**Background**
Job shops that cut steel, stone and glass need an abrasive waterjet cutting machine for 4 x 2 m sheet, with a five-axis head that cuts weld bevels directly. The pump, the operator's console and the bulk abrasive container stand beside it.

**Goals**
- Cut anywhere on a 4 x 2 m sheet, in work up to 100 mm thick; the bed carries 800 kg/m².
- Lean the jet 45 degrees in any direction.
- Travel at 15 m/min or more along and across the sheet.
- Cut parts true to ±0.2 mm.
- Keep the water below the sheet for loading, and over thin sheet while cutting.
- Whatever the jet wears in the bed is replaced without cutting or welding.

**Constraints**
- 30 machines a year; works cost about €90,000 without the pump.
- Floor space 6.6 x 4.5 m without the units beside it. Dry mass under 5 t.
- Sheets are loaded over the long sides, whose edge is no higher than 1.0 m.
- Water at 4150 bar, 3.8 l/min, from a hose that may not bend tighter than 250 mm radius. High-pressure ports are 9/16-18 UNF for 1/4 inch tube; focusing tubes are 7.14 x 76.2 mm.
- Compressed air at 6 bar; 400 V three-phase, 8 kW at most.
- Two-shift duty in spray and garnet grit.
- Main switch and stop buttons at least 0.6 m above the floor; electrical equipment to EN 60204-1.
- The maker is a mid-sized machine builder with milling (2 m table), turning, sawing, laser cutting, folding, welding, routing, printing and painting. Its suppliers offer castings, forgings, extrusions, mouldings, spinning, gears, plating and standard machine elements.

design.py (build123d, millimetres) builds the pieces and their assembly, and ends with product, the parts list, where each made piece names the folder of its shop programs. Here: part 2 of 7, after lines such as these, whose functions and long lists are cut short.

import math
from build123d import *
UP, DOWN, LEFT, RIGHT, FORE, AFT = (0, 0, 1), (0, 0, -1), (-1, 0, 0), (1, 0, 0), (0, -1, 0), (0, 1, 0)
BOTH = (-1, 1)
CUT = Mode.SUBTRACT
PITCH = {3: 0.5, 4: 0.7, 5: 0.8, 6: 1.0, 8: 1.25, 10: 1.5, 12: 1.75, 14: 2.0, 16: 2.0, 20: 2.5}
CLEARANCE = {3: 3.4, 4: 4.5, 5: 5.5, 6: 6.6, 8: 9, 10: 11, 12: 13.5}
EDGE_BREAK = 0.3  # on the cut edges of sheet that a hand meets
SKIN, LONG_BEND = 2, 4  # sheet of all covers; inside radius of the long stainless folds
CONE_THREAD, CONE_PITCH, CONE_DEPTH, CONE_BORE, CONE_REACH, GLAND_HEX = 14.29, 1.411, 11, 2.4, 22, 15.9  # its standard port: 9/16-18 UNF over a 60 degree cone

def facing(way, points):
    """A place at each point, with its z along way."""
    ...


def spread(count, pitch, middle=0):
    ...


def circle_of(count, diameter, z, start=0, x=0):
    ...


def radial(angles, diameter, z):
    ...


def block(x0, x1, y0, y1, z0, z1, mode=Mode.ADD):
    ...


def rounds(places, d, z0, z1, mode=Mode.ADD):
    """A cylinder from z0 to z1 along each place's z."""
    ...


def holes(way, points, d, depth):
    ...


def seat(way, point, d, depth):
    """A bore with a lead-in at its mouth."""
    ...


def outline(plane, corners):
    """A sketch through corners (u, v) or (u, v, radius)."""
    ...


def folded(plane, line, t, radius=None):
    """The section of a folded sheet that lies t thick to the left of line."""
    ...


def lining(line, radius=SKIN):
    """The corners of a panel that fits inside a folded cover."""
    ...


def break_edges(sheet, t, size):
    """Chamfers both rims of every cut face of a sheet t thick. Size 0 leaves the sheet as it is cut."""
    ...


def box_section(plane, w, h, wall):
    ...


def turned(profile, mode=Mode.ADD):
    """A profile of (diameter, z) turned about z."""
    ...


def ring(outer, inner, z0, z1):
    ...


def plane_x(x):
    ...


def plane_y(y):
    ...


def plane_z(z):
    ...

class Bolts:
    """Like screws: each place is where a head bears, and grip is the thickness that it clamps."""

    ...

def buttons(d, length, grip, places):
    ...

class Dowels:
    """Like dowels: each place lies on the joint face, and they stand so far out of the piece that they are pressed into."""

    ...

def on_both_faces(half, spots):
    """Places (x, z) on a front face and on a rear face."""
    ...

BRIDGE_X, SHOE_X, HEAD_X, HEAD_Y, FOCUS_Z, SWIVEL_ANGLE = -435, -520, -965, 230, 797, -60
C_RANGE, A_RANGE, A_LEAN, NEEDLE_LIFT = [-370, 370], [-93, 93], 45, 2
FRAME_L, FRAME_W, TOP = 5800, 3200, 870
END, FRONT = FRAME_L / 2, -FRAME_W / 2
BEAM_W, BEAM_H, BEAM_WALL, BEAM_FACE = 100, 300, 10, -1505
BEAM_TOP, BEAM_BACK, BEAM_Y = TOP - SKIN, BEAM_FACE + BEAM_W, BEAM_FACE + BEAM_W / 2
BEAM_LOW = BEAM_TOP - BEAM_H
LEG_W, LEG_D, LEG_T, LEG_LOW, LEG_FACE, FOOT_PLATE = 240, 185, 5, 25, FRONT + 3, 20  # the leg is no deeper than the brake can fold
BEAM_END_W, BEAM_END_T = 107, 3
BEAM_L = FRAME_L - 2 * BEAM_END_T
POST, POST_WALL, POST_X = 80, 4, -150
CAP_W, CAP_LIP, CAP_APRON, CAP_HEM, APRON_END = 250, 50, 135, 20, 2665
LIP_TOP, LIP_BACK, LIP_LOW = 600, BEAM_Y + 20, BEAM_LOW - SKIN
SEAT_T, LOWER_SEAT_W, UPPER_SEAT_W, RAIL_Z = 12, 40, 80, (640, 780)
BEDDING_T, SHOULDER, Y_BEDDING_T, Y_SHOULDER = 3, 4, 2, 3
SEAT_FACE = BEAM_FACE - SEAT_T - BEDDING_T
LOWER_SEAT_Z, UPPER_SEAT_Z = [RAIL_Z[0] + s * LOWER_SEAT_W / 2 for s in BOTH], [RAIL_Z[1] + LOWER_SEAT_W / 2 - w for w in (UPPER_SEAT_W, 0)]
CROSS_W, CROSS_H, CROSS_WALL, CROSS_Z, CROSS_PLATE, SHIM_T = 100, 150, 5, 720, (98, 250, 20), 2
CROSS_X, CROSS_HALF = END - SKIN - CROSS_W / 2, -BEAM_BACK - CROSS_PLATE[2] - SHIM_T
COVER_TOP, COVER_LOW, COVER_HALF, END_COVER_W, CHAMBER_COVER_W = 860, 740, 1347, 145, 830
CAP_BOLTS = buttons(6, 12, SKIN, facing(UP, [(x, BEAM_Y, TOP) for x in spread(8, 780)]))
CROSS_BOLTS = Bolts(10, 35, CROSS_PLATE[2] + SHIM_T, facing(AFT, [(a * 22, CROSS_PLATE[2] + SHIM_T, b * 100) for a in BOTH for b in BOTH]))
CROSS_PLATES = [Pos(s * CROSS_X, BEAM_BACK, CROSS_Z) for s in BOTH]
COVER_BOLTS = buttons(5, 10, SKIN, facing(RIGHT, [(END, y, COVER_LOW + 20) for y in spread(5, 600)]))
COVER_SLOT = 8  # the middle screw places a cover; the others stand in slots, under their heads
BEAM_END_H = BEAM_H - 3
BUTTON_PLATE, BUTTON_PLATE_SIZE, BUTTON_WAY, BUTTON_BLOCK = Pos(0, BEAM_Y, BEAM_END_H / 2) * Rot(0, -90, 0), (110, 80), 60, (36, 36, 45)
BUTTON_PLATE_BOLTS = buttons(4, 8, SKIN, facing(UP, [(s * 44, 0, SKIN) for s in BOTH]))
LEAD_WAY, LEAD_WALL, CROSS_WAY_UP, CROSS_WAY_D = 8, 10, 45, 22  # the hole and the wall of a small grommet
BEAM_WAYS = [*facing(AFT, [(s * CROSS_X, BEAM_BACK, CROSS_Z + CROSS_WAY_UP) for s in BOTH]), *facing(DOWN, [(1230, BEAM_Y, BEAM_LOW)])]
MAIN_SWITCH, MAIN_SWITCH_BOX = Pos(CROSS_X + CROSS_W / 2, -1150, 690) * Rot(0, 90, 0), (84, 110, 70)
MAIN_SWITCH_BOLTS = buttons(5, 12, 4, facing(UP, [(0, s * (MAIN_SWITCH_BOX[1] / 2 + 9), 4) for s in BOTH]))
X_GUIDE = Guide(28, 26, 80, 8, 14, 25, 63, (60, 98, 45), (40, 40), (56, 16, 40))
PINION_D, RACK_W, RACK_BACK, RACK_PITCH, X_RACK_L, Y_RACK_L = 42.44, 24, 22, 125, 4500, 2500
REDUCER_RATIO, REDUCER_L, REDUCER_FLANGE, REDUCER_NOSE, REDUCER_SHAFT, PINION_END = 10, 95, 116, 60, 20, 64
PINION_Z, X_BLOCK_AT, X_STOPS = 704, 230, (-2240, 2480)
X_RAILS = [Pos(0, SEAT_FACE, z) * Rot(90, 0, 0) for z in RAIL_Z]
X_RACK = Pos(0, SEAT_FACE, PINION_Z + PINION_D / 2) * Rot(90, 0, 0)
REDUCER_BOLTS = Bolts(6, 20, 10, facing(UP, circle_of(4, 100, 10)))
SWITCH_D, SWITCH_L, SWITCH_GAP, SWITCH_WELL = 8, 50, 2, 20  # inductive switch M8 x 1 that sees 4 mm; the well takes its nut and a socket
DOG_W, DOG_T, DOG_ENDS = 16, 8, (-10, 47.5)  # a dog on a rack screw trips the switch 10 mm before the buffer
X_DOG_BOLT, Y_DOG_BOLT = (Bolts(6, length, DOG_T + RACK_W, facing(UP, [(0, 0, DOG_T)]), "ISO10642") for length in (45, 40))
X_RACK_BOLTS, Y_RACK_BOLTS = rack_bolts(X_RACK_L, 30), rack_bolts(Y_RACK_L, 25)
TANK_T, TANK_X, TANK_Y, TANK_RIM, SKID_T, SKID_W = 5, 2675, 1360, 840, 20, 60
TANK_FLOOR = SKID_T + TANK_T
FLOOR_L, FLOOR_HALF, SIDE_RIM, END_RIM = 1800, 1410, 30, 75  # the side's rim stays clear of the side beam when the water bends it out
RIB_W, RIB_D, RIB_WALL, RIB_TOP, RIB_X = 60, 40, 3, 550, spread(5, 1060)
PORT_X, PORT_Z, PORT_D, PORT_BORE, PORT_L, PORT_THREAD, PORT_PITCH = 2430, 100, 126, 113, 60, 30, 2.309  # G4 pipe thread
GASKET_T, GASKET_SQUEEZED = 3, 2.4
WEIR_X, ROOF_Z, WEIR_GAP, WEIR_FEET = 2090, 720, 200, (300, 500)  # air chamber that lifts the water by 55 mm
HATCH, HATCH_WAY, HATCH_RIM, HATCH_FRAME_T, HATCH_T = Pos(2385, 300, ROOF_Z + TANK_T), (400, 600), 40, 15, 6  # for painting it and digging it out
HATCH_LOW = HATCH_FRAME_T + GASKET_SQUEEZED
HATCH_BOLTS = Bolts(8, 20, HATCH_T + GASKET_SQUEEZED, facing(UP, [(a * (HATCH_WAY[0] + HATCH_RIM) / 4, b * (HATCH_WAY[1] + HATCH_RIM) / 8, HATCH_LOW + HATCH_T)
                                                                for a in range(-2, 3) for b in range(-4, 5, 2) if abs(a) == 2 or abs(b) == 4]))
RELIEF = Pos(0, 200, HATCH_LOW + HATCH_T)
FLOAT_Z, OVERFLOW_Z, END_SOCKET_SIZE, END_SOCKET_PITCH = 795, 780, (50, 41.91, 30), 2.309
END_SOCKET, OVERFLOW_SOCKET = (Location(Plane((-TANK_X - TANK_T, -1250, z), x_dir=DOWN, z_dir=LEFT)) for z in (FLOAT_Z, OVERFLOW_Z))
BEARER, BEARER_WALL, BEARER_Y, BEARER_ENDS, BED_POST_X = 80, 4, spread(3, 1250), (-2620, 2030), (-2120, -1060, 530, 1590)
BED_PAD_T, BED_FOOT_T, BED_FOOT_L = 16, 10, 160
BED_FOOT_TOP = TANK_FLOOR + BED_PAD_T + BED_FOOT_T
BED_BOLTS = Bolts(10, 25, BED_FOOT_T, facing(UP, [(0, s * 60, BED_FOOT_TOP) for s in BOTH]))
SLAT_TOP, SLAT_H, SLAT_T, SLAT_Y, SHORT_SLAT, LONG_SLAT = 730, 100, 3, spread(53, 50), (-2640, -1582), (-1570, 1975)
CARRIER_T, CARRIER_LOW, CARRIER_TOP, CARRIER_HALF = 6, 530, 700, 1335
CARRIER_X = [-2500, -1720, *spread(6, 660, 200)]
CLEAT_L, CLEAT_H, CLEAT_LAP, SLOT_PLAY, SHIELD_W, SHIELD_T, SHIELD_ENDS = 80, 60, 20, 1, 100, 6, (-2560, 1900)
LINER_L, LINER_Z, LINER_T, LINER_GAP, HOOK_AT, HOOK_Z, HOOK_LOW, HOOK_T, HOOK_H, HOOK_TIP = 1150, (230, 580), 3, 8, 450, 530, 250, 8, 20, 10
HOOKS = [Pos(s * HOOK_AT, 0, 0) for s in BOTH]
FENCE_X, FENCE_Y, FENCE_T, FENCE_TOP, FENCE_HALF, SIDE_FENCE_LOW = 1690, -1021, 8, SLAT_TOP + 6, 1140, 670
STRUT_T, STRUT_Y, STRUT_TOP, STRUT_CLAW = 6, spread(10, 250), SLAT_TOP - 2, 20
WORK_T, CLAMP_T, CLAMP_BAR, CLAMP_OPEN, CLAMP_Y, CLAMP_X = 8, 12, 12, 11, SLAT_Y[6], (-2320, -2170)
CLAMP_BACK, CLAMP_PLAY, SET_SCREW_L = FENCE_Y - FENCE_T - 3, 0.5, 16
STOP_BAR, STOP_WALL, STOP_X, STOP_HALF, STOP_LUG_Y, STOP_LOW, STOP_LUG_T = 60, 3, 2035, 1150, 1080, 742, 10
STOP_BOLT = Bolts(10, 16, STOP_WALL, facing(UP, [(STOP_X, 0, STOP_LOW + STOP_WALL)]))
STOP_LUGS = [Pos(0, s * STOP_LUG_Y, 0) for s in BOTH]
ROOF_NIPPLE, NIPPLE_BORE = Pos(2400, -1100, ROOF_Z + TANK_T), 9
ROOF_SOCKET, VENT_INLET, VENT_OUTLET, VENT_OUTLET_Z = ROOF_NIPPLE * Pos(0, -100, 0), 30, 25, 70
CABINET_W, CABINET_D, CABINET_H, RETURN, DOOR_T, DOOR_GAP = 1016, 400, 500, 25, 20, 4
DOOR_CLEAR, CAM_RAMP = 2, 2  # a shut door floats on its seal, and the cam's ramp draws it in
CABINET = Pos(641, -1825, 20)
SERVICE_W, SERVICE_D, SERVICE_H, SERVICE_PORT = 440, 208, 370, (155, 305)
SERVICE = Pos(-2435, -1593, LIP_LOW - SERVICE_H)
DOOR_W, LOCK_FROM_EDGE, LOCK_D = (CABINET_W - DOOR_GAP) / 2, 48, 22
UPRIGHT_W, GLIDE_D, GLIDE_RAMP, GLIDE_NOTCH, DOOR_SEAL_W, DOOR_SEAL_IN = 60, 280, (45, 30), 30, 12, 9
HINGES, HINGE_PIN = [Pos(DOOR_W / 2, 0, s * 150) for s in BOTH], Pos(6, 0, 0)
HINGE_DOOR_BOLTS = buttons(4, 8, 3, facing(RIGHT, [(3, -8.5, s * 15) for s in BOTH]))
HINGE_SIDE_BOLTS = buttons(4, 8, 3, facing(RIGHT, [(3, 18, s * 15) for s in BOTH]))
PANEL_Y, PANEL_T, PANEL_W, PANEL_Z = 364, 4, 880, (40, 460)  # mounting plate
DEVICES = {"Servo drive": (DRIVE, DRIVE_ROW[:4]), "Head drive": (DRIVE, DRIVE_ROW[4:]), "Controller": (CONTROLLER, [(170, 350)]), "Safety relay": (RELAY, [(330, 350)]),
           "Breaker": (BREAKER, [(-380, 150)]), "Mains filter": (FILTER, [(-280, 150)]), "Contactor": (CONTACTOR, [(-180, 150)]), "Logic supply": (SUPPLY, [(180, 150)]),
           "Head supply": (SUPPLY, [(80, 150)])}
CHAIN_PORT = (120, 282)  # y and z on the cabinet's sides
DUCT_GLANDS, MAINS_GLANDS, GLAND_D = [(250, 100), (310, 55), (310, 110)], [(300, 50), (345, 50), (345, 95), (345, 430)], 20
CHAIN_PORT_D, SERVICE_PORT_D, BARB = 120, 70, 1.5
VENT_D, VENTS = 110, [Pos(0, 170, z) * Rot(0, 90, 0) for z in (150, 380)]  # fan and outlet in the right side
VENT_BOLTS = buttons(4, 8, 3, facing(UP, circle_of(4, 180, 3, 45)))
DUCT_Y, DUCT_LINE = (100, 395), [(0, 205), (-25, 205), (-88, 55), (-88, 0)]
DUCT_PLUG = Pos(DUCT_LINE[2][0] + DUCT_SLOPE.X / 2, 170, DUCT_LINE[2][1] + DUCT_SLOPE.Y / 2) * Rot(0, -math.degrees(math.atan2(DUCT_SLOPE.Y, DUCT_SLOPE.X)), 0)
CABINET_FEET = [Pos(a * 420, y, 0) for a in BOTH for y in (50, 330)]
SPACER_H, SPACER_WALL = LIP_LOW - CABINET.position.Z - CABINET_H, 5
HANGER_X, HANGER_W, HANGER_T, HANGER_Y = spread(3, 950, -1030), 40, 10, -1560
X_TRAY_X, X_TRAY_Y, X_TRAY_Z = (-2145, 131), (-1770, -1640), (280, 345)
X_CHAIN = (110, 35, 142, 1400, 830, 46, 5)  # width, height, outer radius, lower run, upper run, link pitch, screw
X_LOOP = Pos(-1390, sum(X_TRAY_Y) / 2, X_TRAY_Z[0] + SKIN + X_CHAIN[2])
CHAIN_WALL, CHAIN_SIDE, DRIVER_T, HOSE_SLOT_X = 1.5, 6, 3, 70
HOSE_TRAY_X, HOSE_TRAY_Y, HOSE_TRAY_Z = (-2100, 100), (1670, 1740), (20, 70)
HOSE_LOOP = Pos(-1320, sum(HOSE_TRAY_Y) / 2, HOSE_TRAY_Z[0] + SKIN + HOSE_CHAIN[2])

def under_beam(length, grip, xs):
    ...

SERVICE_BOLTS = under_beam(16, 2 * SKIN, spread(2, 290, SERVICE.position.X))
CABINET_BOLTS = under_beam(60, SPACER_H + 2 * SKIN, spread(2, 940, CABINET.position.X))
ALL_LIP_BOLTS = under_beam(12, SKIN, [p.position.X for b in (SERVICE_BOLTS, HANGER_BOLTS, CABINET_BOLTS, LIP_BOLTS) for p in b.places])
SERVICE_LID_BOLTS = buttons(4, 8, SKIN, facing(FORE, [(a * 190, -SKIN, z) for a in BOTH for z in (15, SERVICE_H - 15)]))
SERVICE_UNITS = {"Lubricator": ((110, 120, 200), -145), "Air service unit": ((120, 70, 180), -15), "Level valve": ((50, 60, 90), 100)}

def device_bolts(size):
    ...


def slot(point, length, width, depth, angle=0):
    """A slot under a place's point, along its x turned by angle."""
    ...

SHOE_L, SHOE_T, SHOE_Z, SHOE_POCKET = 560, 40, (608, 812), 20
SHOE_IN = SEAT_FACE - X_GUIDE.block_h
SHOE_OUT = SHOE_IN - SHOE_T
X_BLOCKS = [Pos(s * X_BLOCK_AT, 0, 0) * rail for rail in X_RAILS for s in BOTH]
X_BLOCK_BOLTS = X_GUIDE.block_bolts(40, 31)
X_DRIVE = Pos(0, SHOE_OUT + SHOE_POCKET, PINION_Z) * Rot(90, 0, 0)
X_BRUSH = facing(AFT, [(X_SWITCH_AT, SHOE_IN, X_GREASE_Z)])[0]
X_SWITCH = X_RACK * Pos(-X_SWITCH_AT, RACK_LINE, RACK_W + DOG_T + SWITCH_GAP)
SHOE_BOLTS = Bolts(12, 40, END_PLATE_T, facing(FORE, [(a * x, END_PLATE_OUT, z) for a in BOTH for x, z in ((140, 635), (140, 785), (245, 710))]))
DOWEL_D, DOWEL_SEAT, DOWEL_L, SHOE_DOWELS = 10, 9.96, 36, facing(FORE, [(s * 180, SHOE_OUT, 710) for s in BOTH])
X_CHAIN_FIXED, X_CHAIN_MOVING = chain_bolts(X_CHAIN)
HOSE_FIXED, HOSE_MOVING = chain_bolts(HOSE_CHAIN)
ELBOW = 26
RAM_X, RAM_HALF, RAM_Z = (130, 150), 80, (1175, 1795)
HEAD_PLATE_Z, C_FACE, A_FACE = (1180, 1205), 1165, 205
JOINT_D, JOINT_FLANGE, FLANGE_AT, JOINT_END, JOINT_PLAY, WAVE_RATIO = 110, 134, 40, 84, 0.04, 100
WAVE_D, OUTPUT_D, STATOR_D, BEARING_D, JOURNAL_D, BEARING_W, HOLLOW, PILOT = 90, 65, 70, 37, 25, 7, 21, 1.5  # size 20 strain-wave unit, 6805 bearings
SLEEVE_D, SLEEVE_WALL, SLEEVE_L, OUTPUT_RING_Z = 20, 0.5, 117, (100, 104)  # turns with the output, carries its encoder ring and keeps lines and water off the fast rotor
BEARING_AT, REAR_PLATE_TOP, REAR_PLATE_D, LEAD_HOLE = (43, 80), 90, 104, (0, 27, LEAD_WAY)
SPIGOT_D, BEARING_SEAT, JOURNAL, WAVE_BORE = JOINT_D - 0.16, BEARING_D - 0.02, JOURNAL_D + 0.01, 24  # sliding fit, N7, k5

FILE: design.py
HOUSING = [(WAVE_D + 2, 3), (JOINT_D - 2, 3), (SPIGOT_D, 4), (SPIGOT_D, FLANGE_AT), (JOINT_FLANGE, FLANGE_AT), (JOINT_FLANGE, 50), (JOINT_D, 50),
           (JOINT_D, JOINT_END - 1), (JOINT_D - 2, JOINT_END), (STATOR_D + 1, JOINT_END), (STATOR_D, JOINT_END - 0.5), (STATOR_D, 54), (66, 54), (66, 50), (BEARING_D + 1, 50),
           (BEARING_SEAT, 49.5), (BEARING_SEAT, BEARING_AT[0]), (33, BEARING_AT[0]), (33, FLANGE_AT), (WAVE_D, FLANGE_AT), (WAVE_D, 4)]
ROTOR_SHAFT = [(HOLLOW, 26), (23, 26), (WAVE_BORE + 0.045, 26.5), (WAVE_BORE + 0.045, 38), (JOURNAL, 39), (JOURNAL, 50), (28, 50), (28, 52), (31, 52), (31, 56), (28, 56),
               (28, 79.5), (27, BEARING_AT[1]), (JOURNAL, BEARING_AT[1]), (JOURNAL, 97.5), (24, 98), (HOLLOW, 98)]
REAR_PLATE = [(BEARING_D + 1, 80), (STATOR_D - 1, 80), (STATOR_D - JOINT_PLAY, 80.5), (STATOR_D - JOINT_PLAY, JOINT_END), (REAR_PLATE_D, JOINT_END), (REAR_PLATE_D, REAR_PLATE_TOP),
              (33, REAR_PLATE_TOP), (33, 87.3), (BEARING_D + 0.03, 87.3), (BEARING_D + 0.03, 80.5)]  # the rear bearing finds its place and is bonded there
HOUSING_BOLTS = Bolts(5, 20, 10, facing(UP, circle_of(6, 122, 50, 30)))
WAVE_BOLTS = Bolts(4, 30, 23, facing(DOWN, circle_of(6, 80, 17)))
REAR_BOLTS = Bolts(4, 14, 6, facing(UP, circle_of(4, 88, REAR_PLATE_TOP, 45)))
READER_BOLTS = Bolts(3, 12, 8, facing(UP, [(32, s * 8, REAR_PLATE_TOP + 8) for s in BOTH]))
OUTPUT_BOLTS = Bolts(6, 30, 20, facing(DOWN, circle_of(4, 50, -20, 45)))
CAP_WALL, CAP_SCREW_Z, CAP_ANGLES, A_CAP_TOP, A_CAP_PORT, C_CAP_D, C_CAP_TOP = 3, 70, (90, 180, 270), 114, 105, 160, 150
A_CAP_D, NECK_BORE, NECK_H, CONDUIT_Y = JOINT_D + 0.6 + 2 * CAP_WALL, 32, 12, -60
A_PORT, AIR_WAY, ARM_BORE, CAP_SEAL = radial([150], A_CAP_D + 3, A_CAP_PORT)[0], Pos(-42, -42, C_CAP_TOP - CAP_WALL + LEAD_WALL), 18, (28, 6)
# The water crosses each axis in a swivel outside the joint's cap; a straight nipple turns with the sleeve and ends in an elbow. Each unit is screwed to a post, the swivel of C to a bracket on the ram
SPINDLE_L, SWIVEL_Z, SWIVEL_TAIL_T, ELBOW_TAIL_T, C_SWIVEL_Z, A_SWIVEL_Z = 16, (17, 49), 10, 12, 1430, SLEEVE_L + 1
POST_D, POST_AT, POST_WAY, C_POST_H, SHORT_POST_H, A_POST_H = 14, (0, -29), 18, 30, 22, A_SWIVEL_Z + SWIVEL_Z[0] - REAR_PLATE_TOP
SWIVEL_INLET, HEAD_ELBOW_PORTS = facing(LEFT, [(-CONE_REACH, 0, SWIVEL_Z[1] - ELBOW / 2)])[0], [Location(), *facing(RIGHT, [(CONE_REACH, 0, -CONE_REACH)])]
SPINDLE_PORT = Rot(180, 0, 0)
C_SWIVEL, A_SWIVEL = Pos(0, 0, C_SWIVEL_Z), Pos(0, 0, A_SWIVEL_Z)
SWIVEL_BOLT, A_POST_STUD, A_POST_TAP = Bolts(6, 20, SWIVEL_TAIL_T, facing(UP, [(*POST_AT, SWIVEL_Z[0] + SWIVEL_TAIL_T)])), 9, 14
C_POST_BOLTS, ARM_POST_BOLT = (Bolts(6, length, h + ELBOW_TAIL_T, facing(DOWN, [(*POST_AT, -ELBOW_TAIL_T)])) for length, h in ((55, C_POST_H), (45, SHORT_POST_H)))
BRACKET_W, BRACKET_H, BRACKET_FOOT, BRACKET_TOP = 16, 26, (10, 66), C_SWIVEL_Z + SWIVEL_Z[0]
BRACKET_MID = BRACKET_TOP - BRACKET_H / 2
BRACKET_BOLTS = Bolts(5, 20, BRACKET_FOOT[0], facing(LEFT, [(RAM_X[0] - BRACKET_FOOT[0], POST_AT[1], z) for z in spread(2, 50, BRACKET_MID)]))
SWIVEL_COVER_D, SWIVEL_COVER_TOP, LUG_H, LUG_R, INSERT_D, INSERT_L = 80, A_SWIVEL_Z + SWIVEL_Z[1] + 2 + CAP_WALL, 12, 42, 5.6, 8
SWIVEL_COVER_BOLTS = buttons(4, 10, CAP_WALL, radial([90, 270], A_CAP_D, A_CAP_TOP + LUG_H / 2))
CAP_INSERTS = [place * Pos(0, 0, -CAP_WALL - 0.2) for place in SWIVEL_COVER_BOLTS.places]
# A slip ring on the sleeve of C passes the A drive's cable and the jet valve's air; a coil of the abrasive hose over the cap takes its twist
RING_D, RING_Z, RING_NECK, RING_TOP = 76, (REAR_PLATE_TOP + SHORT_POST_H, 145), 24, C_CAP_TOP + NECK_H + 4
RING_BOLT = Bolts(6, 60, 50, facing(UP, [(*POST_AT, REAR_PLATE_TOP + 50)]))
COIL_R, COIL_PITCH, COIL_TURNS, COIL_LOW = 30, 10, 3, 1375
A_CAP_BOLTS = buttons(4, 10, (A_CAP_D - JOINT_D) / 2, radial(CAP_ANGLES, A_CAP_D, CAP_SCREW_Z))
C_CAP_BOLTS = buttons(4, 30, (C_CAP_D - JOINT_D) / 2, radial(CAP_ANGLES, C_CAP_D, CAP_SCREW_Z))
FORK_HALF, FORK_T, HUB_X, HUB_Z, TILT_PLATE_X = 70, 8, (-45, 70), (C_FACE - FOCUS_Z - 20, C_FACE - FOCUS_Z + PILOT), (-85, 70)
TILT_PLATE_Z = (A_FACE + FLANGE_AT - 20, A_FACE + FLANGE_AT)
C_ELBOW, A_ELBOW = Pos(0, 0, HUB_Z[0] - C_POST_H), Pos(0, 0, A_FACE - OUTPUT_BOLTS.grip - SHORT_POST_H) * Rot(0, 0, 90)
C_NIPPLE_L, A_NIPPLE_L = C_SWIVEL_Z - FOCUS_Z - C_ELBOW.position.Z, A_FACE + A_SWIVEL_Z - A_ELBOW.position.Z
HUB_BOLTS = Bolts(6, 20, FORK_T, facing(FORE, [(x, -FORK_HALF - FORK_T, HUB_Z[0] + 10) for x in (-8, 48)]))
TILT_PLATE_BOLTS = Bolts(6, 20, FORK_T, facing(FORE, [(x, -FORK_HALF - FORK_T, TILT_PLATE_Z[0] + 10) for x in (-70, 48)]))
ARM_HALF, ARM_Z, ARM_TOE, VALVE_HALF, VALVE_Z, ACTUATOR_D, ACTUATOR_Z = 25, (152, 186), 38, 20, (140, 190), 110, (195, 245)
WATER_PORT_Z, AIR_PORT_Z = 176, 203
WATER_PORT = facing(AFT, [(0, VALVE_HALF, WATER_PORT_Z)])[0]
VALVE_BOLTS = Bolts(5, 50, 2 * VALVE_HALF, facing(LEFT, [(-VALVE_HALF, s * 13, 160) for s in BOTH]))
# Dowels in reamed holes make C, A and the jet meet at the focus, and keep them so when the valve is changed
HUB_DOWELS = Dowels(6, 20, FORK_T, on_both_faces(FORK_HALF, [(x, HUB_Z[0] + 10) for x in (-21, 61)]))
TILT_DOWELS = Dowels(6, 20, FORK_T, on_both_faces(FORK_HALF, [(x, TILT_PLATE_Z[0] + 10) for x in (-52, 61)]))
VALVE_DOWELS = Dowels(5, 16, 6, [Location(Plane((VALVE_HALF, s * 14, 178), x_dir=AFT, z_dir=LEFT)) for s in BOTH])
VALVE_SLOT = 6  # the valve takes one dowel in a hole and the other in a slot, so that any valve goes on
# Two pins in the tilt plate meet the arm's flanks at the ends of A
A_STOP_R, A_STOP_D = 66, 10
A_STOP_ANGLE = 180 - A_RANGE[1] - math.degrees(math.asin((ARM_HALF + A_STOP_D / 2) / A_STOP_R))
A_STOPS = Dowels(A_STOP_D, 50, 30, [Rot(0, 0, -s * A_STOP_ANGLE) * Pos(A_STOP_R, 0, TILT_PLATE_Z[0]) * Rot(180, 0, 0) for s in BOTH])
# Cutting head. The nozzle tube's narrow land seals on the orifice mount with 15 kN, at 45 N m; mount and carbide chamber share one reamed seat, in line with the focusing tube's
STAND_OFF, FOCUS_TUBE_D, FOCUS_TUBE_L, FOCUS_BORE = 3, 7.14, 76.2, 7.15  # 0.281 x 3 inch focusing tube
CHAMBER_Z, ORIFICE_Z, NOZZLE_TUBE_Z, INLET_Z, WEEP_Z = (STAND_OFF + FOCUS_TUBE_L, 91), (91, 97), (97, 157), 85, 98
BODY_HEX, BODY_Z, BODY_SEAT, NOZZLE_THREAD, NOZZLE_BORE, NOZZLE_LAND, COLLET_THREAD, COLLET_Z = 27, (45, 115), 14, 16, 3, 5.5, 14, (54, 62)
BODY_R, NOZZLE_THREAD_L, COLLET_THREAD_L, COLLET_ROOM = BODY_HEX / 2, 15, 12, COLLET_THREAD - PITCH[COLLET_THREAD]
COLLET_D, COLLET_CONE_L = (7.8, 9.2), 5
MIXING_BODY = [(COLLET_THREAD, BODY_Z[0]), (20, BODY_Z[0]), (22, BODY_Z[0] + 1), (22, 66), (32, 71), (32, BODY_Z[1] - 3), (26, BODY_Z[1]), (NOZZLE_THREAD, BODY_Z[1]),
               (NOZZLE_THREAD, BODY_Z[1] - NOZZLE_THREAD_L), (BODY_SEAT, BODY_Z[1] - NOZZLE_THREAD_L), (BODY_SEAT, CHAMBER_Z[0]), (FOCUS_BORE, CHAMBER_Z[0]), (FOCUS_BORE, COLLET_Z[1]),
               (COLLET_ROOM, COLLET_Z[1]), (COLLET_ROOM, BODY_Z[0] + COLLET_THREAD_L), (COLLET_THREAD, BODY_Z[0] + COLLET_THREAD_L)]
NOZZLE_CONE_Z = VALVE_Z[0] + 13
GUARD_R, GUARD_LOW, GUARD_TOP, GUARD_OPEN, LID_FLAT, LID_DROP, LID_RIM, CURTAIN_STRIPS = 300, 815, 1130, (260, 335), 100, 43, 25, 38
LID, LID_BEND = Pos(0, 0, HEAD_PLATE_Z[0] - SKIN) * Rot(180, 0, 0), 6
LID_LINE = [(GUARD_R - 2 * SKIN, LID_DROP + LID_RIM), (GUARD_R - 2 * SKIN, LID_DROP), (LID_FLAT, 0), (JOINT_D / 2 + 1, 0)]
LID_BOLTS = buttons(5, 12, SKIN, facing(DOWN, circle_of(4, 142, HEAD_PLATE_Z[0] - SKIN, 45)))
CURTAIN_ARC, CURTAIN_SLIT = 360 - GUARD_OPEN[1] + GUARD_OPEN[0], GUARD_TOP - GUARD_LOW - 40
CURTAIN_BOLTS = buttons(4, 10, 2 * SKIN, radial(spread(8, 39, GUARD_OPEN[0] - CURTAIN_ARC / 2), 2 * GUARD_R, GUARD_TOP - 11))

# Abrasive drum, and the mains plug beside the machine
MAINS_PLUG = Pos(3300, -600, 36) * Rot(-90, 0, 0)
DRUM = Pos(3510, 1700, 0)
DRUM_D, DRUM_T, DRUM_H, DRUM_COLLAR, DRUM_FLOOR, DRUM_OUTLET = 640, 3, 1190, (1196, 1330), 100, 24
DRUM_FLOOR_T, DRUM_LID_T = 5, 1.2  # the lid weighs under 6 kg
DRUM_SOCKETS, DRUM_SOCKET, DRUM_SOCKET_PITCH, DRUM_SADDLE = [*radial([245], DRUM_D, 1060), *radial([262], DRUM_D, 730)], (24, 16.66, 16), 1.337, 50  # G3/8
DRUM_HANDLE_BOLTS = Bolts(6, 12, DRUM_LID_T, facing(DOWN, [(s * 60, 0, 0) for s in BOTH]))
SENDER_BOLTS = Bolts(6, 12, DRUM_FLOOR_T, facing(UP, [(s * 60, 0, DRUM_FLOOR_T) for s in BOTH]))


# ---- side frames

def make_side_beam():
    with BuildPart() as part:
        extrude(box_section(Plane((0, BEAM_Y, BEAM_LOW + BEAM_H / 2), x_dir=AFT, z_dir=RIGHT), BEAM_W, BEAM_H, BEAM_WALL), BEAM_L / 2, both=True)
        for bolts in (CAP_BOLTS, ALL_LIP_BOLTS, CROSS_BOLTS.at(*CROSS_PLATES)):
            bolts.tap(BEAM_WALL)
        rounds(BEAM_WAYS, LEAD_WAY, -BEAM_WALL, 0, CUT)
    return part.part


def make_lower_seat():
    with BuildPart() as part:
        block(-X_GUIDE.length / 2, X_GUIDE.length / 2, BEAM_FACE - SEAT_T, BEAM_FACE, *LOWER_SEAT_Z)
        X_GUIDE.bolts().at(X_RAILS[0]).tap(SEAT_T + BEDDING_T)
    return part.part


def make_upper_seat():
    with BuildPart() as part:
        block(-X_GUIDE.length / 2, X_GUIDE.length / 2, BEAM_FACE - SEAT_T, BEAM_FACE, *UPPER_SEAT_Z)
        X_GUIDE.bolts().at(X_RAILS[1]).tap(SEAT_T + BEDDING_T)
        X_RACK_BOLTS.at(X_RACK).tap(SEAT_T + BEDDING_T)
    return part.part


def make_x_bedding(span, shoulder, *bolts):
    half = X_GUIDE.length / 2
    with BuildPart() as part:
        block(-half, half, SEAT_FACE, SEAT_FACE + BEDDING_T, *span)
        block(-half, half, SEAT_FACE - SHOULDER, SEAT_FACE, *shoulder)
        for row in bolts:
            row.core(BEDDING_T)
    return part.part


def make_lower_bedding():
    return make_x_bedding(LOWER_SEAT_Z, (LOWER_SEAT_Z[0], RAIL_Z[0] - X_GUIDE.w / 2), X_GUIDE.bolts().at(X_RAILS[0]))


def make_upper_bedding():
    return make_x_bedding(UPPER_SEAT_Z, (X_RACK.position.Z + RACK_BACK, RAIL_Z[1] - X_GUIDE.w / 2), X_GUIDE.bolts().at(X_RAILS[1]), X_RACK_BOLTS.at(X_RACK))


def make_leg(edge=EDGE_BREAK):
    with BuildPart() as part:
        extrude(folded(plane_z(LEG_LOW), [(-LEG_W / 2, LEG_D), (-LEG_W / 2, 0), (LEG_W / 2, 0), (LEG_W / 2, LEG_D)], LEG_T), BEAM_LOW - LEG_LOW)
        break_edges(part, LEG_T, edge)
    return part.part


def make_leg_plate():
    half = LEG_W / 2 - LEG_T
    with BuildPart() as part:
        extrude(outline(Plane.XY, [(-half, LEG_T, LEG_T + 1), (half, LEG_T, LEG_T + 1), (half, LEG_D), (-half, LEG_D)]), FOOT_PLATE)
        holes(UP, [(0, LEG_D / 2, FOOT_PLATE)], 20, FOOT_PLATE)
    return part.part


def make_beam_end(edge=EDGE_BREAK):
    """Closes the beam and takes the end of the bellows."""
    with BuildPart() as part:
        extrude(folded(Plane.XY, [(0, BEAM_BACK), (0, LEG_FACE), (BEAM_END_W, LEG_FACE), (BEAM_END_W, BEAM_FACE)], BEAM_END_T), BEAM_END_H)
        break_edges(part, BEAM_END_T, edge)
        rounds([BUTTON_PLATE], BUTTON_WAY, -BEAM_END_T, 0, CUT)
        BUTTON_PLATE_BOLTS.at(BUTTON_PLATE).tap(BEAM_END_T)
    return part.part


def make_button_plate():
    with BuildPart() as part:
        with BuildSketch():
            RectangleRounded(*BUTTON_PLATE_SIZE, 6)
            Circle((LOCK_D + 0.5) / 2, mode=CUT)
        extrude(amount=SKIN)
        BUTTON_PLATE_BOLTS.clear()
    return part.part


def make_post():
    with BuildPart() as part:
        extrude(box_section(plane_z(LEG_LOW + FOOT_PLATE), POST, POST, POST_WALL), BEAM_LOW - LEG_LOW - FOOT_PLATE)
    return part.part


def make_post_plate():
    with BuildPart() as part:
        with BuildSketch(plane_z(LEG_LOW)):
            RectangleRounded(POST, POST, 2 * POST_WALL)
            Circle(10, mode=CUT)
        extrude(amount=FOOT_PLATE)
    return part.part


def make_cross_beam():
    with BuildPart() as part:
        extrude(box_section(Plane((CROSS_X, 0, CROSS_Z), x_dir=RIGHT, z_dir=FORE), CROSS_W, CROSS_H, CROSS_WALL), CROSS_HALF, both=True)
        COVER_BOLTS.tap(CROSS_WALL)
        MAIN_SWITCH_BOLTS.at(MAIN_SWITCH).tap(CROSS_WALL)
    return part.part


def cross_plate(start, t):
    with BuildPart() as part:
        with BuildSketch(plane_y(start + t)):
            RectangleRounded(*CROSS_PLATE[:2], 8)
            with Locations((0, CROSS_WAY_UP)):
                Circle(CROSS_WAY_D / 2, mode=CUT)
        extrude(amount=t)
        CROSS_BOLTS.clear()
    return part.part


def make_cross_plate():
    return cross_plate(SHIM_T, CROSS_PLATE[2])


def make_cross_shim():
    """Chosen at erection, so that the rails' gauge suits the bridge."""
    return cross_plate(0, SHIM_T)


def make_rack_dog():
    with BuildPart() as part:
        block(*DOG_ENDS, -DOG_W / 2, DOG_W / 2, 0, DOG_T)
        X_DOG_BOLT.clear()
    return part.part


def make_right_cap(edge=EDGE_BREAK):
    """Two lengths butt in the middle of each side"""
    back = FRONT + CAP_W
    with BuildPart() as part:
        extrude(folded(Plane.YZ, [(back, TOP - CAP_APRON), (back, TOP), (FRONT, TOP), (FRONT, TOP - CAP_LIP)], SKIN, LONG_BEND), END, dir=RIGHT)
        block(APRON_END, END, back - SKIN, back, TOP - CAP_APRON, TOP - CAP_HEM, CUT)
        break_edges(part, SKIN, edge)
        CAP_BOLTS.clear()
    return part.part


def make_left_cap(edge=EDGE_BREAK):
    return mirror(make_right_cap(edge), Plane.YZ)


def make_lip(edge=EDGE_BREAK):
    with BuildPart() as part:
        extrude(folded(Plane.YZ, [(FRONT, LIP_TOP), (FRONT, LIP_LOW), (LIP_BACK, LIP_LOW)], SKIN, LONG_BEND), END - LEG_W - 6, both=True)
        block(POST_X - POST / 2 - 8, POST_X + POST / 2 + 8, BEAM_Y - POST / 2 - 8, LIP_BACK, LIP_LOW, BEAM_LOW, CUT)
        break_edges(part, SKIN, edge)
        ALL_LIP_BOLTS.clear()
        rounds(BEAM_WAYS[2:], 2 * LEAD_WAY + 2, 0, SKIN, CUT)
    return part.part


def tank_cover(width, hem, edge):
    with BuildPart() as part:
        extrude(folded(Plane.XZ, [(END, COVER_LOW), (END, COVER_TOP), (END - width, COVER_TOP), (END - width, COVER_TOP - hem)], SKIN, LONG_BEND), COVER_HALF, both=True)
        break_edges(part, SKIN, edge)
        COVER_BOLTS.clear()
        for place in COVER_BOLTS.places[:2] + COVER_BOLTS.places[3:]:
            slot(Location(Plane(place.position, x_dir=AFT, z_dir=RIGHT)), COVER_SLOT, CLEARANCE[COVER_BOLTS.d], SKIN)
    return part.part


def make_end_cover(edge=EDGE_BREAK):
    return tank_cover(END_COVER_W, 30, edge)


def make_chamber_cover(edge=EDGE_BREAK):
    return tank_cover(CHAMBER_COVER_W, 70, edge)


# ---- tank and bed

def make_skid():
    with BuildPart() as part:
        block(-SKID_W / 2, SKID_W / 2, -FLOOR_HALF, FLOOR_HALF, 0, SKID_T)
    return part.part


def make_tank_floor(edge=EDGE_BREAK):
    with BuildPart() as part:
        block(-FLOOR_L / 2, FLOOR_L / 2, -FLOOR_HALF, FLOOR_HALF, SKID_T, TANK_FLOOR)
        break_edges(part, TANK_T, edge)
    return part.part


def make_tank_side(edge=EDGE_BREAK):
    with BuildPart() as part:
        extrude(folded(Plane.YZ, [(-TANK_Y, TANK_FLOOR), (-TANK_Y, TANK_RIM), (-TANK_Y - SIDE_RIM, TANK_RIM)], TANK_T), TANK_X + 3 * TANK_T, both=True)
        break_edges(part, TANK_T, edge)
        holes(AFT, [(PORT_X, -TANK_Y, PORT_Z)], PORT_BORE, TANK_T)
    return part.part


def end_wall(socket):
    with BuildPart() as part:
        extrude(folded(Plane.XZ, [(-TANK_X, TANK_FLOOR), (-TANK_X, TANK_RIM), (-TANK_X - END_RIM, TANK_RIM)], TANK_T), TANK_Y, both=True)
        rounds([socket], END_SOCKET_SIZE[1], -TANK_T, 0, CUT)
    return part.part


def make_tank_end():
    return end_wall(END_SOCKET)


def make_overflow_end():
    return end_wall(OVERFLOW_SOCKET)


def make_weir():
    """Water passes under it to the air chamber."""
    side = [(TANK_Y - 200, TANK_FLOOR), (TANK_Y, TANK_FLOOR), (TANK_Y, ROOF_Z + 10), (COVER_HALF - 5, ROOF_Z + 10), (COVER_HALF - 5, TANK_RIM)]
    (inner, outer), top = WEIR_FEET, TANK_FLOOR + WEIR_GAP
    gap = [(inner, top, 20), (inner, TANK_FLOOR), (outer, TANK_FLOOR), (outer, top, 20), (TANK_Y - 200, top, 20)]
    half = gap + side
    with BuildPart() as part:
        extrude(outline(plane_x(WEIR_X), half + [(-y, *rest) for y, *rest in half[::-1]]), TANK_T)
    return part.part


def hatch_outline(plane, rim):
    with BuildSketch(plane) as sketch:
        RectangleRounded(HATCH_WAY[0] + 2 * rim, HATCH_WAY[1] + 2 * rim, 20)
    return sketch.sketch


def make_chamber_roof():
    with BuildPart() as part:
        block(WEIR_X + TANK_T, TANK_X, -TANK_Y, TANK_Y, ROOF_Z, ROOF_Z + TANK_T)
        rounds([ROOF_NIPPLE], NIPPLE_BORE, -TANK_T, 0, CUT)
        rounds([ROOF_SOCKET], END_SOCKET_SIZE[1], -TANK_T, 0, CUT)
        extrude(hatch_outline(Plane(HATCH), 0), -TANK_T, mode=CUT)
    return part.part


def make_hatch_frame():
    with BuildPart() as part:
        extrude(hatch_outline(Plane.XY, HATCH_RIM), HATCH_FRAME_T)
        extrude(hatch_outline(Plane.XY, 0), HATCH_FRAME_T, mode=CUT)
        HATCH_BOLTS.tap(HATCH_FRAME_T)
    return part.part


def make_hatch_gasket():
    with BuildPart() as part:
        extrude(hatch_outline(plane_z(HATCH_FRAME_T), HATCH_RIM), GASKET_T)
        extrude(hatch_outline(plane_z(HATCH_FRAME_T), 0), GASKET_T, mode=CUT)
        HATCH_BOLTS.clear()
    return part.part


def make_hatch():
    with BuildPart() as part:
        extrude(hatch_outline(plane_z(HATCH_LOW), HATCH_RIM), HATCH_T)
        HATCH_BOLTS.clear()
        rounds([RELIEF], LOCK_D + 0.5, -HATCH_T, 0, CUT)
    return part.part


def make_liner():
    """Drawn on a wall at y = 0; it comes off its hooks when it is lifted by their tips."""
    with BuildPart() as part:
        block(-LINER_L / 2, LINER_L / 2, LINER_GAP, LINER_GAP + LINER_T, *LINER_Z)
        for hook in HOOKS:
            block(hook.position.X - HOOK_T, hook.position.X + HOOK_T, LINER_GAP, LINER_GAP + LINER_T, HOOK_Z - HOOK_TIP - 4, HOOK_Z + HOOK_H, CUT)
    return part.part


def make_liner_hook():
    """Its tail is welded down the wall, and the liner lies against it."""
    throat, reach, top = LINER_GAP + LINER_T + 2, LINER_GAP + LINER_T + 10, HOOK_Z + HOOK_H
    corners = [(0, HOOK_LOW), (LINER_GAP, HOOK_LOW), (LINER_GAP, HOOK_Z), (reach, HOOK_Z, 4), (reach, top + HOOK_TIP, 2), (throat, top + HOOK_TIP, 2), (throat, top), (0, top)]
    with BuildPart() as part:
        extrude(outline(plane_x(-HOOK_T / 2), corners), HOOK_T)
    return part.part


def make_tank_rib():
    with BuildPart() as part:
        extrude(box_section(Plane((0, -TANK_Y - TANK_T - RIB_D / 2, TANK_FLOOR)), RIB_W, RIB_D, RIB_WALL), RIB_TOP - TANK_FLOOR)
    return part.part


def make_bed_pad():
    with BuildPart() as part:
        block(-BEARER / 2, BEARER / 2, -BED_FOOT_L / 2, BED_FOOT_L / 2, TANK_FLOOR, TANK_FLOOR + BED_PAD_T)
        BED_BOLTS.tap(BED_PAD_T)
    return part.part


def make_bed_foot():
    with BuildPart() as part:
        block(-BEARER / 2, BEARER / 2, -BED_FOOT_L / 2, BED_FOOT_L / 2, BED_FOOT_TOP - BED_FOOT_T, BED_FOOT_TOP)
        BED_BOLTS.clear()
    return part.part


def make_bed_post():
    with BuildPart() as part:
        extrude(box_section(plane_z(BED_FOOT_TOP), BEARER, BEARER, BEARER_WALL), CARRIER_LOW - BEARER - BED_FOOT_TOP)
    return part.part


def make_bearer():
    with BuildPart() as part:
        extrude(box_section(Plane((BEARER_ENDS[0], 0, CARRIER_LOW - BEARER / 2), x_dir=AFT, z_dir=RIGHT), BEARER, BEARER, BEARER_WALL), BEARER_ENDS[1] - BEARER_ENDS[0])
    return part.part


def make_carrier_cleat():
    half = (CARRIER_T + SLOT_PLAY) / 2
    with BuildPart() as part:
        extrude(outline(plane_y(CARRIER_T / 2), [(-CLEAT_L / 2, 0), (CLEAT_L / 2, 0), (CLEAT_L / 4, CLEAT_H, 3), (-CLEAT_L / 4, CLEAT_H, 3)]), CARRIER_T)
        block(-half, half, -CARRIER_T / 2, CARRIER_T / 2, CLEAT_LAP - SLOT_PLAY, CLEAT_H, CUT)
    return part.part


def make_bearer_shield():
    with BuildPart() as part:
        block(*SHIELD_ENDS, -SHIELD_W / 2, SHIELD_W / 2, CARRIER_LOW, CARRIER_LOW + SHIELD_T)
    return part.part


def make_slat_carrier():
    """Stands on the outer bearers in their cleats, and on the middle one's shield."""
    slot, sides = SLAT_TOP - SLAT_H, (-CARRIER_T / 2, CARRIER_T / 2)
    with BuildPart() as part:
        block(*sides, -CARRIER_HALF, CARRIER_HALF, CARRIER_LOW, CARRIER_TOP)
        with Locations(*[(0, y, (slot + CARRIER_TOP) / 2) for y in SLAT_Y]):
            Box(CARRIER_T, SLAT_T + SLOT_PLAY, CARRIER_TOP - slot, mode=CUT)
        with Locations(*[(0, y, CARRIER_LOW + CLEAT_LAP / 2) for y in BEARER_Y[::2]]):
            Box(CARRIER_T, CARRIER_T + SLOT_PLAY, CLEAT_LAP, mode=CUT)
        block(*sides, -SHIELD_W / 2 - SLOT_PLAY, SHIELD_W / 2 + SLOT_PLAY, CARRIER_LOW, CARRIER_LOW + SHIELD_T, CUT)
        block(*sides, FENCE_Y - FENCE_T - SLOT_PLAY / 2, FENCE_Y + SLOT_PLAY / 2, SIDE_FENCE_LOW, CARRIER_TOP, CUT)
    return part.part


def slat(ends):
    with BuildPart() as part:
        block(*ends, -SLAT_T / 2, SLAT_T / 2, SLAT_TOP - SLAT_H, SLAT_TOP)
    return part.part


def make_short_slat():
    return slat(SHORT_SLAT)


def make_long_slat():
    return slat(LONG_SLAT)


def make_side_fence(edge=EDGE_BREAK):
    with BuildPart() as part:
        block(SHORT_SLAT[0], FENCE_X - 5, FENCE_Y - FENCE_T, FENCE_Y, SIDE_FENCE_LOW, FENCE_TOP)
        break_edges(part, FENCE_T, edge)
    return part.part

def make_end_fence(edge=EDGE_BREAK):
    """A comb that rides on the slats."""
    with BuildPart() as part:
        block(FENCE_X, FENCE_X + FENCE_T, -FENCE_HALF, FENCE_HALF, CARRIER_TOP, FENCE_TOP)
        with Locations(*[(FENCE_X + FENCE_T / 2, y, (CARRIER_TOP + SLAT_TOP) / 2) for y in SLAT_Y if abs(y) < FENCE_HALF]):
            Box(FENCE_T, FENCE_T, SLAT_TOP - CARRIER_TOP, mode=CUT)
        break_edges(part, FENCE_T, edge)
    return part.part


def make_fence_strut(edge=EDGE_BREAK):
    """Lies between two slats, claws over the last carrier and leads a plate's push into the weir, where the chamber's roof backs it."""
    claw, half = CARRIER_X[-1], CARRIER_T / 2 + SLOT_PLAY
    with BuildPart() as part:
        block(FENCE_X + FENCE_T, WEIR_X, -STRUT_T / 2, STRUT_T / 2, CARRIER_TOP, STRUT_TOP)
        block(claw - STRUT_CLAW, claw + STRUT_CLAW, -STRUT_T / 2, STRUT_T / 2, CARRIER_TOP - STRUT_CLAW, CARRIER_TOP)
        block(claw - half, claw + half, -STRUT_T / 2, STRUT_T / 2, CARRIER_TOP - STRUT_CLAW, CARRIER_TOP, CUT)
        break_edges(part, STRUT_T, edge)
    return part.part


def make_work_clamp():
    """Goes down behind the side fence and is turned under a slat, with its heel on the fence; its screw presses the work on that slat."""
    back, toe, low, top = CLAMP_BACK - CLAMP_BAR, CLAMP_Y + 14, SLAT_TOP - SLAT_H - CLAMP_PLAY, SLAT_TOP + CLAMP_OPEN
    corners = [(back, low - CLAMP_BAR, 5), (toe, low - CLAMP_BAR, 2), (toe, low), (CLAMP_BACK, low, 3), (CLAMP_BACK, FENCE_TOP, 2), (FENCE_Y - 1, FENCE_TOP), (FENCE_Y - 1, top, 2),
               (toe, top), (toe, top + CLAMP_BAR, 2), (back, top + CLAMP_BAR, 5)]
    with BuildPart() as part:
        extrude(outline(plane_x(-CLAMP_T / 2), corners), CLAMP_T)
        holes(UP, [(0, CLAMP_Y, top + CLAMP_BAR)], 6, CLAMP_BAR)
    return part.part


def make_stop_lug():
    with BuildPart() as part:
        block(STOP_X - STOP_BAR / 2, WEIR_X, -STOP_BAR / 2, STOP_BAR / 2, STOP_LOW - STOP_LUG_T, STOP_LOW)
        STOP_BOLT.tap(STOP_LUG_T)
    return part.part


def make_stop_bar():
    with BuildPart() as part:
        extrude(box_section(Plane((STOP_X, 0, STOP_LOW + STOP_BAR / 2), x_dir=RIGHT, z_dir=FORE), STOP_BAR, STOP_BAR, STOP_WALL), STOP_HALF, both=True)
        STOP_BOLT.at(*STOP_LUGS).clear()
        rounds(STOP_BOLT.at(*STOP_LUGS).places, 18, STOP_WALL, STOP_BAR, CUT)  # lets the screw in
    return part.part


# ---- cabinet, service box and X tray

def case_line(d, h):
    return [(0, RETURN), (0, 0), (d, 0), (d, h), (0, h), (0, h - RETURN)]


def make_cabinet_shell(edge=EDGE_BREAK):
    with BuildPart() as part:
        extrude(folded(Plane.YZ, case_line(CABINET_D, CABINET_H), SKIN), CABINET_W / 2, both=True)
        break_edges(part, SKIN, edge)
        CABINET_BOLTS.within(CABINET).clear()
        rounds(CABINET_FEET, CLEARANCE[8], 0, SKIN, CUT)
    return part.part


def make_cabinet_upright(edge=EDGE_BREAK):
    with BuildPart() as part:
        block(-UPRIGHT_W / 2, UPRIGHT_W / 2, 0, SKIN, RETURN, CABINET_H - RETURN)
        break_edges(part, SKIN, edge)
    return part.part


def make_glide_plate(edge=EDGE_BREAK):
    """Takes the X chain where it runs over the cabinet; a ramp leads it on."""
    (run, drop), knee = GLIDE_RAMP, -CABINET_W / 2 - 2 * SKIN
    with BuildPart() as part:
        extrude(folded(plane_y(2 * SKIN + GLIDE_D), [(knee - run, CABINET_H - drop), (knee, CABINET_H), (CABINET_W / 2, CABINET_H)], SKIN, LONG_BEND), GLIDE_D)
        block(knee - run - SKIN, -CABINET_W / 2, 0, GLIDE_NOTCH, 0, CABINET_H + SKIN, CUT)  # room for the open door
        break_edges(part, SKIN, edge)
    return part.part


def cabinet_side(ports, vents=()):
    with BuildPart() as part:
        extrude(outline(Plane.YZ, lining(case_line(CABINET_D, CABINET_H))), SKIN)
        HINGE_SIDE_BOLTS.at(*[Pos(SKIN - DOOR_W / 2, 0, CABINET_H / 2) * hinge for hinge in HINGES]).clinch()
        for (y, z), d in ports:
            holes(LEFT, [(0, y, z)], d, SKIN)
        for vent in vents:
            rounds([vent], VENT_D + 1, 0, SKIN, CUT)
            VENT_BOLTS.at(Pos(SKIN, 0, 0) * vent).clinch()
    return part.part


def make_cabinet_left_side():
    return cabinet_side([(CHAIN_PORT, CHAIN_PORT_D), *[(at, GLAND_D + 0.5) for at in DUCT_GLANDS]])


def make_cabinet_right_side():
    return cabinet_side([(at, GLAND_D + 0.5) for at in MAINS_GLANDS], VENTS)


def make_cabinet_door(edge=EDGE_BREAK):
    w, h, corner = DOOR_W / 2, CABINET_H / 2, 2 * SKIN + 1
    with BuildPart() as part:
        extrude(folded(Plane.XY, [(-w, -DOOR_CLEAR), (-w, -DOOR_T), (w, -DOOR_T), (w, -DOOR_CLEAR)], SKIN), h - corner, both=True)
        extrude(folded(Plane.YZ, [(-DOOR_CLEAR, h), (-DOOR_T, h), (-DOOR_T, -h), (-DOOR_CLEAR, -h)], SKIN), w - corner, both=True)
        break_edges(part, SKIN, edge)
        holes(FORE, [(LOCK_FROM_EDGE - w, -DOOR_T, 0)], LOCK_D + 0.5, SKIN)
        HINGE_DOOR_BOLTS.at(*HINGES).clinch()
    return part.part


def make_mounting_plate():
    back, (low, top) = CABINET_D - SKIN, PANEL_Z
    with BuildPart() as part:
        extrude(folded(Plane.YZ, [(back, top), (PANEL_Y, top), (PANEL_Y, low), (back, low)], PANEL_T), PANEL_W / 2, both=True)
        for size, spots in DEVICES.values():
            device_bolts(size).at(*[Pos(x, PANEL_Y, z) for x, z in spots]).tap(PANEL_T)
    return part.part


def make_duct(edge=EDGE_BREAK):
    with BuildPart() as part:
        extrude(folded(plane_y(DUCT_Y[1]), DUCT_LINE, SKIN), DUCT_Y[1] - DUCT_Y[0])
        break_edges(part, SKIN, edge)
        rounds([DUCT_PLUG], LOCK_D + 0.5, -SKIN - 1, 1, CUT)
    return part.part


def make_duct_face():
    with BuildPart() as part:
        extrude(outline(plane_y(DUCT_Y[0] + SKIN), [*lining(DUCT_LINE), (0, 0)]), SKIN)
    return part.part


def make_cabinet_spacer():
    with BuildPart() as part:
        turned(ring(20, 20 - 2 * SPACER_WALL, 0, SPACER_H))
    return part.part


def make_service_shell():
    with BuildPart() as part:
        extrude(folded(Plane.YZ, case_line(SERVICE_D, SERVICE_H), SKIN), SERVICE_W / 2, both=True)
        SERVICE_BOLTS.within(SERVICE).clear()
        SERVICE_LID_BOLTS.clinch()
        for size, x in SERVICE_UNITS.values():
            device_bolts(size).at(Pos(x, SERVICE_D - SKIN, SERVICE_H / 2)).clinch()
    return part.part


def make_service_side(edge=EDGE_BREAK):
    with BuildPart() as part:
        extrude(outline(Plane.YZ, lining(case_line(SERVICE_D, SERVICE_H))), SKIN)
        break_edges(part, SKIN, edge)
    return part.part


def make_service_port_side(edge=EDGE_BREAK):
    with BuildPart() as part:
        add(make_service_side(edge))
        holes(LEFT, [(0, *SERVICE_PORT)], SERVICE_PORT_D, SKIN)
    return part.part


def make_service_lid(edge=EDGE_BREAK):
    with BuildPart() as part:
        with BuildSketch(Plane.XZ):
            with Locations((0, SERVICE_H / 2)):
                RectangleRounded(SERVICE_W, SERVICE_H - 2, 3)
        extrude(amount=SKIN)
        break_edges(part, SKIN, edge)
        SERVICE_LID_BOLTS.clear()
    return part.part


def make_x_tray(edge=EDGE_BREAK):
    (front, back), (low, top) = X_TRAY_Y, X_TRAY_Z
    with BuildPart() as part:
        extrude(folded(plane_x(X_TRAY_X[0]), [(front, top), (front, low), (back, low), (back, top)], SKIN, LONG_BEND), X_TRAY_X[1] - X_TRAY_X[0])
        break_edges(part, SKIN, edge)
        X_CHAIN_FIXED.at(X_LOOP).clear()
        slot(Pos(HOSE_SLOT_X, X_LOOP.position.Y, low + SKIN), X_CHAIN[0] - 4, 40, SKIN, 90)
    return part.part


def hanger(toe, low, edge):
    line = [(LIP_BACK, LIP_LOW), (HANGER_Y, LIP_LOW), (HANGER_Y, low), (toe, low)]
    with BuildPart() as part:
        extrude(folded(Plane.YZ, line, HANGER_T, 1.5 * HANGER_T), HANGER_W / 2, both=True)
        break_edges(part, HANGER_T, edge)
        under_beam(25, SKIN + HANGER_T, [0]).clear()
    return part.part


def make_tray_hanger(edge=EDGE_BREAK):
    return hanger(X_TRAY_Y[0] + 10, X_TRAY_Z[0], edge)


def make_hose_hanger(edge=EDGE_BREAK):
    return hanger(10 - HOSE_TRAY_Y[1], HOSE_TRAY_Z[0], edge)


def make_hose_tray(edge=EDGE_BREAK):
    (front, back), (low, top) = HOSE_TRAY_Y, HOSE_TRAY_Z
    with BuildPart() as part:
        extrude(folded(plane_x(HOSE_TRAY_X[0]), [(front, top), (front, low), (back, low), (back, top)], SKIN, LONG_BEND), HOSE_TRAY_X[1] - HOSE_TRAY_X[0])
        break_edges(part, SKIN, edge)
        HOSE_FIXED.at(HOSE_LOOP).clear()
    return part.part


# ---- bridge

def make_bridge_shoe():
    with BuildPart() as part:
        block(-SHOE_L / 2, SHOE_L / 2, SHOE_OUT, SHOE_IN, *SHOE_Z)
        holes(FORE, [(0, SHOE_OUT, PINION_Z)], REDUCER_FLANGE + 2, SHOE_POCKET)
        seat(FORE, X_DRIVE.position, REDUCER_NOSE, SHOE_T - SHOE_POCKET)
        REDUCER_BOLTS.at(X_DRIVE).tap(SHOE_T - SHOE_POCKET)
        X_BLOCK_BOLTS.at(*X_BLOCKS).clear(SHOE_T - X_BLOCK_BOLTS.grip)
        SHOE_BOLTS.tap()
        rounds(SHOE_DOWELS, DOWEL_SEAT, -SHOE_T, 0, CUT)
        switch_and_brush = [(place.position.X, SHOE_OUT, place.position.Z) for place in (X_SWITCH, X_BRUSH)]
        holes(FORE, switch_and_brush, SWITCH_WELL, SHOE_T / 2)
        holes(FORE, switch_and_brush, SWITCH_D, SHOE_T)
    return part.part
